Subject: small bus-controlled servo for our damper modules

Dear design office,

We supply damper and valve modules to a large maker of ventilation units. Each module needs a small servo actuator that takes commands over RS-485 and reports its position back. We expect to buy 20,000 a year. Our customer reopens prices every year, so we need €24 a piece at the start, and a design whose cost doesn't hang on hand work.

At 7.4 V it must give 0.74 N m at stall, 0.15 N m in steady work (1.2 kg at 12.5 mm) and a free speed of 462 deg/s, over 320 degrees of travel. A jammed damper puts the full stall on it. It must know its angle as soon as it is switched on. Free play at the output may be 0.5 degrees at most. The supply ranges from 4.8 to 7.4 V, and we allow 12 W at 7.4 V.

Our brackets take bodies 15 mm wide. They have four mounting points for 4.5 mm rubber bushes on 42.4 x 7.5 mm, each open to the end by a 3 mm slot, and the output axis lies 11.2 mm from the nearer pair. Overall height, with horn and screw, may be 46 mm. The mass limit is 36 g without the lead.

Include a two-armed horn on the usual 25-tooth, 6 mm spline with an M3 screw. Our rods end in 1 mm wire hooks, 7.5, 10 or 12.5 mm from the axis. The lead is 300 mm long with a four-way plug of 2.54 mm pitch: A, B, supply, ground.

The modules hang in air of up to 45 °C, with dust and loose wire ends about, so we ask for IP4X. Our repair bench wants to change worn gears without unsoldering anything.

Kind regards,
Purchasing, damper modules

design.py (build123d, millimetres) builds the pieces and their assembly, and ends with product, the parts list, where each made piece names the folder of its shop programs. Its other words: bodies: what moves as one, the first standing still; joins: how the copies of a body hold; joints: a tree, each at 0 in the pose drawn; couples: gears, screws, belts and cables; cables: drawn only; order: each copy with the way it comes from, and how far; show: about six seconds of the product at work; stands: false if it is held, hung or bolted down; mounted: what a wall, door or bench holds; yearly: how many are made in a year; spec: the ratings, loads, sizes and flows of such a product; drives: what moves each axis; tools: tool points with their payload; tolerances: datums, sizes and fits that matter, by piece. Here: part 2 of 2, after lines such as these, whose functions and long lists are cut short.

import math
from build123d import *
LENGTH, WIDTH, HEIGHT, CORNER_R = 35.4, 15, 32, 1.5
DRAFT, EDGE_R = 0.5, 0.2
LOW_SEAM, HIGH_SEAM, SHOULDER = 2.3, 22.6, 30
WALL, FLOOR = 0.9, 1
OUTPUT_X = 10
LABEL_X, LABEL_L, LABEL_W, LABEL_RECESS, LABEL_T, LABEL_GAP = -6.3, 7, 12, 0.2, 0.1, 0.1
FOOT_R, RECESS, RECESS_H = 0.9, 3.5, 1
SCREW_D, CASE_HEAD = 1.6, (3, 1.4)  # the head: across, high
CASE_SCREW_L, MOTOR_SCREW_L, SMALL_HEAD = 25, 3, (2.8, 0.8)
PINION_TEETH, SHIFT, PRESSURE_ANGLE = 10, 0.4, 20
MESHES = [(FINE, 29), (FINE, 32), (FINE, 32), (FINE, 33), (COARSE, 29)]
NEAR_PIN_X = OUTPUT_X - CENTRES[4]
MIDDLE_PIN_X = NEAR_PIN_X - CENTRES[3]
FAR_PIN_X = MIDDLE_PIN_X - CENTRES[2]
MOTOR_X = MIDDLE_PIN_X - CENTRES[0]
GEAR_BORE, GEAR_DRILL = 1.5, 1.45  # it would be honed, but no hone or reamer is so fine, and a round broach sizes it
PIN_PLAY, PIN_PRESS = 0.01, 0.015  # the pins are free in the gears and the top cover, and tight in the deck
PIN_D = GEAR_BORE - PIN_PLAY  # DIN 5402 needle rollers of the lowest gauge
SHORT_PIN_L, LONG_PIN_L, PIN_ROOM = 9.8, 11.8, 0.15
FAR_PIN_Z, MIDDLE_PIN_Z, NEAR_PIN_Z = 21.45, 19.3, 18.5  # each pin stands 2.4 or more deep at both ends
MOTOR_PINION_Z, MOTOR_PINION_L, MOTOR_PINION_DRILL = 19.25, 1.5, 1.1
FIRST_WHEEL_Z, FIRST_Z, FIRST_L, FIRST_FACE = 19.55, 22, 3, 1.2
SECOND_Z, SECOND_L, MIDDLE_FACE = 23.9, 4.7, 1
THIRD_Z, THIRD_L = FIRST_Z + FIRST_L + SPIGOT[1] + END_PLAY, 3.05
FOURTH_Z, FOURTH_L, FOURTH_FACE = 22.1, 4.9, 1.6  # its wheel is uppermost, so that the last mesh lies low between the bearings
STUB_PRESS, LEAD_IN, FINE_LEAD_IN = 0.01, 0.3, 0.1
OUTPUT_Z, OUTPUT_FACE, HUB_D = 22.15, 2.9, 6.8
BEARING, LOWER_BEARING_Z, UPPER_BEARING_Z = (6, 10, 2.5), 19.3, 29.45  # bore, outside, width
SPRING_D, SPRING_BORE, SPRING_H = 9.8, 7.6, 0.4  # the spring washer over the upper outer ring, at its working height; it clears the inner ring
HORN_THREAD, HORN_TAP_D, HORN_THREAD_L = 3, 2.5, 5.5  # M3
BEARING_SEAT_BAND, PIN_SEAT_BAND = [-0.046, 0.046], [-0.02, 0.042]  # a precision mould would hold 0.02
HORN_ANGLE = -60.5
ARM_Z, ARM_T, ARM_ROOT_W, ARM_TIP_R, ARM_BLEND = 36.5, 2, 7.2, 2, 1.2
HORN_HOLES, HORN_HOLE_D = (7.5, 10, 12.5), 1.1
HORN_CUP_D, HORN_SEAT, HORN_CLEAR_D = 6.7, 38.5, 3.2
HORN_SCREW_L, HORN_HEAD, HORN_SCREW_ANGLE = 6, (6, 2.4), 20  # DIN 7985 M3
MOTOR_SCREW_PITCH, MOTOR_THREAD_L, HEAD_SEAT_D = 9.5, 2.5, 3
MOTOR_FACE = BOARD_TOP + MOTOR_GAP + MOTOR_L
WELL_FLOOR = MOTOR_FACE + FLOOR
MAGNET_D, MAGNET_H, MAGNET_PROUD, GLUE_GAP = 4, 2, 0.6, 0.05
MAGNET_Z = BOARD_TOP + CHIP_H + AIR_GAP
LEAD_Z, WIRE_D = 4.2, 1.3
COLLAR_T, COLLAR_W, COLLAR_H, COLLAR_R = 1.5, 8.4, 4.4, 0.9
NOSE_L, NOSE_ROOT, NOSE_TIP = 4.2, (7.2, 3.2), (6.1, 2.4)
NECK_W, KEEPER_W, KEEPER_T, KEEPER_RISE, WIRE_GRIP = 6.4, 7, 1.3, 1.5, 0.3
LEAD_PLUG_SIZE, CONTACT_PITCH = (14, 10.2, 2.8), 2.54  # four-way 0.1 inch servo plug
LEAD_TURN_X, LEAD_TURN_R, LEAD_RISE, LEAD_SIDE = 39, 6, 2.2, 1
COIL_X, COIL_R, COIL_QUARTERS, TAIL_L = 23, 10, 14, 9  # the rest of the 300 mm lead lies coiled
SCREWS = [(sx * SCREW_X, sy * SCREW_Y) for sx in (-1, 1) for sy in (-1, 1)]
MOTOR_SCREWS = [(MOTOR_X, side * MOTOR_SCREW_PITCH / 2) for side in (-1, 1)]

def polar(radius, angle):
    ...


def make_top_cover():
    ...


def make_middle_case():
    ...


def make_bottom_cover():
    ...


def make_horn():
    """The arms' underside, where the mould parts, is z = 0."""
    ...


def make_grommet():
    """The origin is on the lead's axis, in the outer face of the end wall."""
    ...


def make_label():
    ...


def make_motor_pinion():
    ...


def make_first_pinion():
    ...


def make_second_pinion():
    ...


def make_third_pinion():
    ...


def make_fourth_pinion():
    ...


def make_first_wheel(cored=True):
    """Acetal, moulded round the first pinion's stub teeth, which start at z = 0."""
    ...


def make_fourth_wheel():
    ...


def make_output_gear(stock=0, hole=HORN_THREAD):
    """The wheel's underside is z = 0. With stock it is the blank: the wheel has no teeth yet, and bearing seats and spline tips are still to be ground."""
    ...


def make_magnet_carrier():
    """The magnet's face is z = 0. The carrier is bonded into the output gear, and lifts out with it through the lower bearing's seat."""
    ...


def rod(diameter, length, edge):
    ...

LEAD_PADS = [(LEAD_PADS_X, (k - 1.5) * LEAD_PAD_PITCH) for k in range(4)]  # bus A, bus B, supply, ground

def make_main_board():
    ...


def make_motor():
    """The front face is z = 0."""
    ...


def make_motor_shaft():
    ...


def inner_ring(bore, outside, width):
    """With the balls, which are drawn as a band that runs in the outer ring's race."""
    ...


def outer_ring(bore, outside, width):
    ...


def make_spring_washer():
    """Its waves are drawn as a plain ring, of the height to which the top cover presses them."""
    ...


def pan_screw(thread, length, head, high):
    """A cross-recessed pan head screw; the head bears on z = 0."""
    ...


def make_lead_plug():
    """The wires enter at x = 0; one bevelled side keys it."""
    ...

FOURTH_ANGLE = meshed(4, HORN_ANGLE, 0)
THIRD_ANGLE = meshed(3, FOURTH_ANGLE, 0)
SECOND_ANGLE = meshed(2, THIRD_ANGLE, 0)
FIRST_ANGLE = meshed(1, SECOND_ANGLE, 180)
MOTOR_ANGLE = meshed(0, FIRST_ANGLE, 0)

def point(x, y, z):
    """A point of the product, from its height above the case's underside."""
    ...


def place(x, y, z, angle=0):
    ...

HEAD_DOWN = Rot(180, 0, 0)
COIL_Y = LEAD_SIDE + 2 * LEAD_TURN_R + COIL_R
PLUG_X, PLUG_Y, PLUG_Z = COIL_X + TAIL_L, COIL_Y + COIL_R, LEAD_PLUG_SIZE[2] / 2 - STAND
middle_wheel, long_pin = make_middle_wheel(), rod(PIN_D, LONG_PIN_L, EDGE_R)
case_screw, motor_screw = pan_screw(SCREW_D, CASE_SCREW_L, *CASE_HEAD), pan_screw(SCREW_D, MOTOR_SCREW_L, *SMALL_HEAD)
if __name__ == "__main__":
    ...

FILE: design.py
    assembly = Compound(children=[
        place(0, 0, 0) * make_middle_case(),  # Middle case-1
        place(0, 0, 0) * make_top_cover(),  # Top cover-1
        place(0, 0, 0) * make_bottom_cover(),  # Bottom cover-1
        *[place(x, y, RECESS_H) * HEAD_DOWN * case_screw for x, y in SCREWS],  # Case screw
        place(LABEL_X, 0, HEIGHT - LABEL_RECESS) * make_label(),  # Label-1
        place(LENGTH / 2, 0, LEAD_Z) * make_grommet(),  # Grommet-1
        place(MOTOR_X, 0, MOTOR_FACE) * make_motor(),  # Motor-1
        place(MOTOR_X, 0, MOTOR_FACE, MOTOR_ANGLE) * make_motor_shaft(),  # Motor shaft-1
        *[place(x, y, WELL_FLOOR) * motor_screw for x, y in MOTOR_SCREWS],  # Motor screw
        place(MOTOR_X, 0, MOTOR_PINION_Z, MOTOR_ANGLE) * make_motor_pinion(),  # Motor pinion-1
        place(FAR_PIN_X, 0, FAR_PIN_Z) * rod(PIN_D, SHORT_PIN_L, EDGE_R),  # Short pin-1
        *[place(x, 0, z) * long_pin for x, z in ((MIDDLE_PIN_X, MIDDLE_PIN_Z), (NEAR_PIN_X, NEAR_PIN_Z))],  # Long pin
        place(MIDDLE_PIN_X, 0, FIRST_Z, FIRST_ANGLE) * make_first_pinion(),  # First pinion-1
        place(MIDDLE_PIN_X, 0, FIRST_Z, FIRST_ANGLE) * make_first_wheel(),  # First wheel-1
        place(FAR_PIN_X, 0, SECOND_Z, SECOND_ANGLE) * make_second_pinion(),  # Second pinion-1
        place(FAR_PIN_X, 0, SECOND_Z, SECOND_ANGLE) * middle_wheel,  # Middle wheel-1
        place(MIDDLE_PIN_X, 0, THIRD_Z + THIRD_L, THIRD_ANGLE) * HEAD_DOWN * make_third_pinion(),  # Third pinion-1
        place(MIDDLE_PIN_X, 0, THIRD_Z + THIRD_L, THIRD_ANGLE) * HEAD_DOWN * middle_wheel,  # Middle wheel-2
        place(NEAR_PIN_X, 0, FOURTH_Z + FOURTH_L, FOURTH_ANGLE) * HEAD_DOWN * make_fourth_pinion(),  # Fourth pinion-1
        place(NEAR_PIN_X, 0, FOURTH_Z + FOURTH_L, FOURTH_ANGLE) * HEAD_DOWN * make_fourth_wheel(),  # Fourth wheel-1
        place(OUTPUT_X, 0, OUTPUT_Z, HORN_ANGLE) * make_output_gear(),  # Output gear-1
        place(OUTPUT_X, 0, LOWER_BEARING_Z) * inner_ring(*BEARING),  # Lower inner ring-1
        place(OUTPUT_X, 0, LOWER_BEARING_Z) * outer_ring(*BEARING),  # Lower outer ring-1
        place(OUTPUT_X, 0, UPPER_BEARING_Z) * inner_ring(*BEARING),  # Upper inner ring-1
        place(OUTPUT_X, 0, UPPER_BEARING_Z) * outer_ring(*BEARING),  # Upper outer ring-1
        place(OUTPUT_X, 0, UPPER_BEARING_Z + BEARING[2]) * make_spring_washer(),  # Spring washer-1
        place(OUTPUT_X, 0, MAGNET_Z, HORN_ANGLE) * make_magnet_carrier(),  # Magnet carrier-1
        place(OUTPUT_X, 0, MAGNET_Z) * rod(MAGNET_D, MAGNET_H, FINE_LEAD_IN),  # Magnet-1
        place(OUTPUT_X, 0, ARM_Z, HORN_ANGLE) * make_horn(),  # Horn-1
        place(OUTPUT_X, 0, HORN_SEAT, HORN_SCREW_ANGLE) * pan_screw(HORN_THREAD, HORN_SCREW_L, *HORN_HEAD),  # Horn screw-1
        place(0, 0, LOW_SEAM) * make_main_board(),  # Main board-1
        Pos(PLUG_X, PLUG_Y, 0) * make_lead_plug(),  # Lead plug-1
    ])

NYLON, GEAR_STEEL, PIN_STEEL, BLACK = "PA6-GF30", "case-hardening steel 16MnCr5", "bearing steel 100Cr6", "#2b2b2d plastic"
MOTOR = "iron-cored carbon-brush DC motor 12 x 15 with a flatted 1.5 shaft, 7.4 V, 22000 rpm, 1.6 A and 4.1 mNm at stall"
MR106 = {"bought": "ball bearing MR106 {} x {} x {}".format(*BEARING), "material": PIN_STEEL, "finish": "steel"}
UP, DOWN = [0, 0, 1], [0, 0, -1]


def made(name, material, finish):
    return {name: {"folder": name.lower().replace(" ", "_"), "material": material, "finish": finish}}


def screw(name, thread, pitch, length, finish, material="steel"):
    return {"bought": name, "material": material, "finish": finish,
            "threads": [{"male": True, "d": thread, "pitch": pitch, "from": [0, 0, 0], "to": [0, 0, -length]}]}


def needle(length):
    return {"bought": f"needle roller DIN 5402 {GEAR_BORE} x {length}, G2, gauge -8/-10, hardened and ground", "material": PIN_STEEL, "finish": "steel"}


def hinge(name, x, z, **more):
    return {"name": name, "type": "hinge", "on": "case", "moves": name, "at": point(x, 0, z), "axis": UP, **more}


def held(x, z, diameter, band):
    """A seat on the case's middle plane, with the band of its size."""
    return {"at": [x, 0, z], "d": diameter, "size": band}


def put(*copies, way=UP, travel=15):
    return {"put": list(copies), "from": way, "travel": travel}


def compound_gear(name, pinion_copy, wheel_copy, way=DOWN):
    return {"group": name, "steps": [{"put": [pinion_copy]}, put(wheel_copy, way=way, travel=3)]}


def lead_wire(k, finish):
    """From its pad, through the grommet and round the coil to its contact in the plug."""
    # All four wires are 300 long; drawn side by side round the coil, the inner ones come out shorter
    left, high = (k - 1.5) * WIRE_D, LEAD_Z + LEAD_RISE
    turn_r, coil_r = LEAD_TURN_R - left, COIL_R + left
    pad, keeper = (*LEAD_PADS[k], LEAD_Z - EDGE_R), (LENGTH / 2 - WALL - KEEPER_T, left, LEAD_Z)
    way = [(pad, (keeper[0] - pad[0], 2 * (keeper[1] - pad[1]), 2 * EDGE_R)), (keeper, (1, 0, 0)),
           ((LENGTH / 2 + COLLAR_T + NOSE_L, left, LEAD_Z), (1, 0, 0)),
           ((LEAD_TURN_X - 1.5 * LEAD_TURN_R, LEAD_SIDE / 2 + left, LEAD_Z + LEAD_RISE / 2), (1, 0.1, 0.15))]
    for quarter in range(3):
        x, y = polar(1, (quarter - 1) * math.pi / 2)
        way.append(((LEAD_TURN_X + turn_r * x, LEAD_SIDE + LEAD_TURN_R + turn_r * y, high), (-y, x, 0)))
    drop = (high - PLUG_Z) / COIL_QUARTERS
    for quarter in range(COIL_QUARTERS + 1):
        x, y = polar(1, -(quarter + 1) * math.pi / 2)
        way.append(((COIL_X + coil_r * x, COIL_Y + coil_r * y, high - quarter * drop), (y, -x, -drop / (coil_r * math.pi / 2))))
    way.append(((PLUG_X, PLUG_Y + (k - 1.5) * CONTACT_PITCH, PLUG_Z), (1, 0, 0)))
    return {"d": WIRE_D, "finish": finish, "through": [["case", point(*at), list(heading)] for at, heading in way]}


TRAIN = [("rotor", "Motor pinion-1", "First wheel-1"), ("first gear", "First pinion-1", "Middle wheel-1"), ("second gear", "Second pinion-1", "Middle wheel-2"),
         ("third gear", "Third pinion-1", "Fourth wheel-1"), ("fourth gear", "Fourth pinion-1", "Output gear-1"), ("output",)]
PINS = ["Short pin-1", "Long pin-1", "Long pin-2"]
TOOL_X, TOOL_Y = polar(HORN_HOLES[-1], math.radians(HORN_ANGLE))
TOOL = point(OUTPUT_X + TOOL_X, TOOL_Y, ARM_Z + ARM_T)

product = {
    "name": "Mini RS-485 servo actuator",
    "yearly": 20000,
    "pieces": {
        **made("Top cover", NYLON, BLACK), **made("Middle case", NYLON, BLACK), **made("Bottom cover", NYLON, BLACK),
        **made("Horn", NYLON, "#1f1f20 plastic"), **made("Grommet", "TPE", "black rubber"), **made("Label", "PET", "#111112 plastic"),
        **made("Motor pinion", "brass C360", "brass"), **made("First wheel", "acetal (POM)", "white plastic"),
        **made("First pinion", GEAR_STEEL, "steel"), **made("Second pinion", GEAR_STEEL, "steel"),
        **made("Third pinion", GEAR_STEEL, "steel"), **made("Fourth pinion", GEAR_STEEL, "steel"),
        **made("Middle wheel", GEAR_STEEL, "steel"), **made("Fourth wheel", GEAR_STEEL, "steel"), **made("Output gear", GEAR_STEEL, "steel"),
        **made("Magnet carrier", "PA6", "white plastic"), **made("Main board", "FR4", "green plastic"),
        "Short pin": needle(SHORT_PIN_L), "Long pin": needle(LONG_PIN_L),
        "Motor": {"bought": MOTOR, "material": "steel", "finish": "zinc steel", "grams": 8.5,
                  "threads": [{"male": False, "d": SCREW_D, "pitch": 0.35, "from": [0, y, 0], "to": [0, y, -MOTOR_THREAD_L]}
                              for y in (-MOTOR_SCREW_PITCH / 2, MOTOR_SCREW_PITCH / 2)]},
        "Motor shaft": {"bought": MOTOR, "material": "steel", "finish": "steel"},
        "Upper inner ring": MR106, "Upper outer ring": MR106, "Lower inner ring": MR106, "Lower outer ring": MR106,
        "Spring washer": {"bought": f"wave spring washer {SPRING_D} x {SPRING_BORE} x 0.15, spring steel, about 10 N at {SPRING_H} high",
                          "material": "steel", "finish": "steel", "grams": 0.04},
        "Magnet": {"bought": "neodymium disc magnet N35, 4 x 2, magnetised across", "material": "neodymium", "finish": "nickel", "grams": 0.19},
        "Case screw": screw("thread-forming pan head screw 1.6 x 25, cross recess, nickel plated", SCREW_D, -0.5, CASE_SCREW_L, "nickel"),
        "Motor screw": screw("precision pan head screw M1.6 x 3, cross recess, with locking patch", SCREW_D, 0.35, MOTOR_SCREW_L, "zinc steel"),
        "Horn screw": screw("pan head screw DIN 7985 M3 x 6, cross recess, black, with locking patch", HORN_THREAD, 0.5, HORN_SCREW_L, "blackened steel"),
        "Lead plug": {"bought": "keyed servo plug, 4 ways at 2.54, with 4 crimp contacts, 3 A", "material": "PA6", "finish": "black plastic", "grams": 0.8},
    },
    "bodies": {
        "case": ["Middle case-1"],
        "rotor": ["Motor shaft-1", "Motor pinion-1"],
        "first gear": ["First pinion-1", "First wheel-1"],
        "second gear": ["Second pinion-1", "Middle wheel-1"],
        "third gear": ["Third pinion-1", "Middle wheel-2"],
        "fourth gear": ["Fourth pinion-1", "Fourth wheel-1"],
        "output": ["Output gear-1", "Lower inner ring-1", "Upper inner ring-1", "Magnet carrier-1", "Magnet-1", "Horn-1", "Horn screw-1"],
    },
    "joins": [
        # The flat turns the motor pinion, and retaining compound keeps it on; a press fit would need a finer reamer
        ["Motor pinion-1", "Motor shaft-1", "glue"], ["First wheel-1", "First pinion-1", "overmould"],
        # The stub's teeth turn each wheel, and a shoulder and a thrust boss keep it on; the press only centres it
        ["Second pinion-1", "Middle wheel-1", "press"], ["Third pinion-1", "Middle wheel-2", "press"], ["Fourth pinion-1", "Fourth wheel-1", "press"],
        *[[pin, "Middle case-1", "press"] for pin in PINS],
        ["Lower inner ring-1", "Output gear-1", "press"], ["Upper inner ring-1", "Output gear-1", "press"],
        ["Magnet carrier-1", "Output gear-1", "glue"], ["Magnet-1", "Magnet carrier-1", "glue"],
        ["Motor-1", "Main board-1", "solder"],
        ["Label-1", "Top cover-1", "glue"],
    ],
    "joints": [
        hinge("output", OUTPUT_X, UPPER_BEARING_Z, range=[-160, 160]),  # the controller's limits, with the horn at mid travel; there is no hard stop
        hinge("fourth gear", NEAR_PIN_X, FOURTH_Z), hinge("third gear", MIDDLE_PIN_X, THIRD_Z),
        hinge("second gear", FAR_PIN_X, SECOND_Z), hinge("first gear", MIDDLE_PIN_X, FIRST_Z), hinge("rotor", MOTOR_X, MOTOR_FACE),
    ],
    "couples": [{"follows": TRAIN[k][0], "drive": TRAIN[k + 1][0], "ratio": -MESHES[k][1] / PINION_TEETH, "between": list(TRAIN[k][1:])} for k in (4, 3, 2, 1, 0)],
    "drives": [{"joint": "output", "by": ["Motor-1", "Motor shaft-1"], "rated": 0.15, "peak": 0.74, "speed": 462}],
    "tools": [{"on": "Horn-1", "at": TOOL, "payload_kg": 1.2}],
    # Supply rail: 4.8 to 7.4 V (4.0 to 8.4 V at the limits) from the host on plug pins 3 and 4 (red, black; 22 AWG), 1.6 A at most; without the firmware's limit, a reversal at full speed would draw nearly 3 A for a moment.
    # Logic rail: 3.3 V, 40 mA, from the main board's regulator, for controller, transceiver and angle chip.
    # Motor: the main board's bridge of four MOSFETs (5 A), through the motor's two tags, which are soldered into the board.
    # One gate driver output works each leg, with dead time, so that no input shorts the supply; both inputs low brake the motor.
    # Overload: the controller reads the bridge's shunt, the supply voltage and a thermistor beside the motor's can.
    # Encoder: the angle chip on the main board, under the magnet, to the controller by I2C.
    # Bus: RS-485 A and B on plug pins 1 and 2 (white, yellow), through a surge diode to the transceiver.
    # There is no holding brake, fan, fuse or stop input: the host fuses the supply, and its emergency stop cuts it.
    # The firmware, which isn't part of this design, limits the duty by the measured current, so that the servo never draws more than 12 W.
    # It lowers the duty further when those readings show a lasting overload.
    "cables": [lead_wire(k, finish) for k, finish in enumerate(("#e6e8d8 plastic", "#c9c331 plastic", "#d02a2a plastic", "black plastic"))],
    "order": [
        {"put": ["Middle case-1"]},
        {"group": "motor", "steps": [{"put": ["Motor-1", "Motor shaft-1"]}, put("Motor pinion-1", travel=4)]},
        put("@motor", way=DOWN, travel=22),
        put("Motor screw-1", "Motor screw-2"),
        put(*PINS),  # each is pressed to its height, against a stop on the ram
        compound_gear("first gear", "First pinion-1", "First wheel-1"), put("@first gear"),
        compound_gear("second gear", "Second pinion-1", "Middle wheel-1"), put("@second gear"),
        compound_gear("fourth gear", "Fourth pinion-1", "Fourth wheel-1", UP),
        {"group": "output shaft", "steps": [{"put": ["Output gear-1"]}, put("Lower inner ring-1", "Lower outer ring-1", way=DOWN, travel=4),
                                            put("Upper inner ring-1", "Upper outer ring-1", travel=9),
                                            put("Magnet carrier-1", way=DOWN, travel=6), put("Magnet-1", way=DOWN, travel=4)]},
        # The fourth wheel lies in the shaft's waist, so the two are meshed first and lowered together
        {"group": "last mesh", "steps": [{"put": ["@output shaft"]}, put("@fourth gear", way=[-1, 0, 0], travel=6)]}, put("@last mesh", travel=28),
        compound_gear("third gear", "Third pinion-1", "Middle wheel-2", UP),
        put("@third gear"),  # then all teeth and pins are greased; the grease isn't drawn
        # The lead is threaded through the grommet and soldered to the board first; the tags are soldered last, from the open side
        put("Main board-1", "Grommet-1", way=DOWN, travel=8),
        put("Lead plug-1", travel=5),
        # Grease keeps the spring washer in the cover's bearing seat
        {"group": "top cover", "steps": [{"put": ["Top cover-1"]}, put("Spring washer-1", way=DOWN, travel=10)]},
        put("@top cover", travel=18),
        put("Bottom cover-1", way=DOWN, travel=5),
        put(*[f"Case screw-{k + 1}" for k in range(4)], way=DOWN, travel=28),
        put("Label-1", travel=5),
        put("Horn-1", travel=6),
        put("Horn screw-1", travel=10),
    ],
    "show": [{"move": {"output": angle}, "seconds": seconds} for angle, seconds in ((60, 0.7), (-60, 0.9), (160, 1.4), (-160, 2), (0, 1))],
    "tolerances": {
        "Middle case": {"features": [held(OUTPUT_X, LOWER_BEARING_Z + BEARING[2] / 2, BEARING[1], BEARING_SEAT_BAND),
                                     *[held(x, z + PIN_D, PIN_D - PIN_PRESS, PIN_SEAT_BAND)
                                       for x, z in ((FAR_PIN_X, FAR_PIN_Z), (MIDDLE_PIN_X, MIDDLE_PIN_Z), (NEAR_PIN_X, NEAR_PIN_Z))]]},
        "Top cover": {"features": [held(OUTPUT_X, UPPER_BEARING_Z + BEARING[2] / 2, BEARING[1], BEARING_SEAT_BAND)]},
    },
    "stands": False,
    "mounted": ["Top cover-1"],
    "spec": {"grams": 32, "volts": 7.4, "watts": 12, "ip": 40,
             "loads": [{"joint": "output", "newton_metres": 0.74},
                       {"on": "Horn-1", "newtons": 59, "way": [*polar(1, math.radians(HORN_ANGLE + 90)), 0], "at": TOOL}]},
}
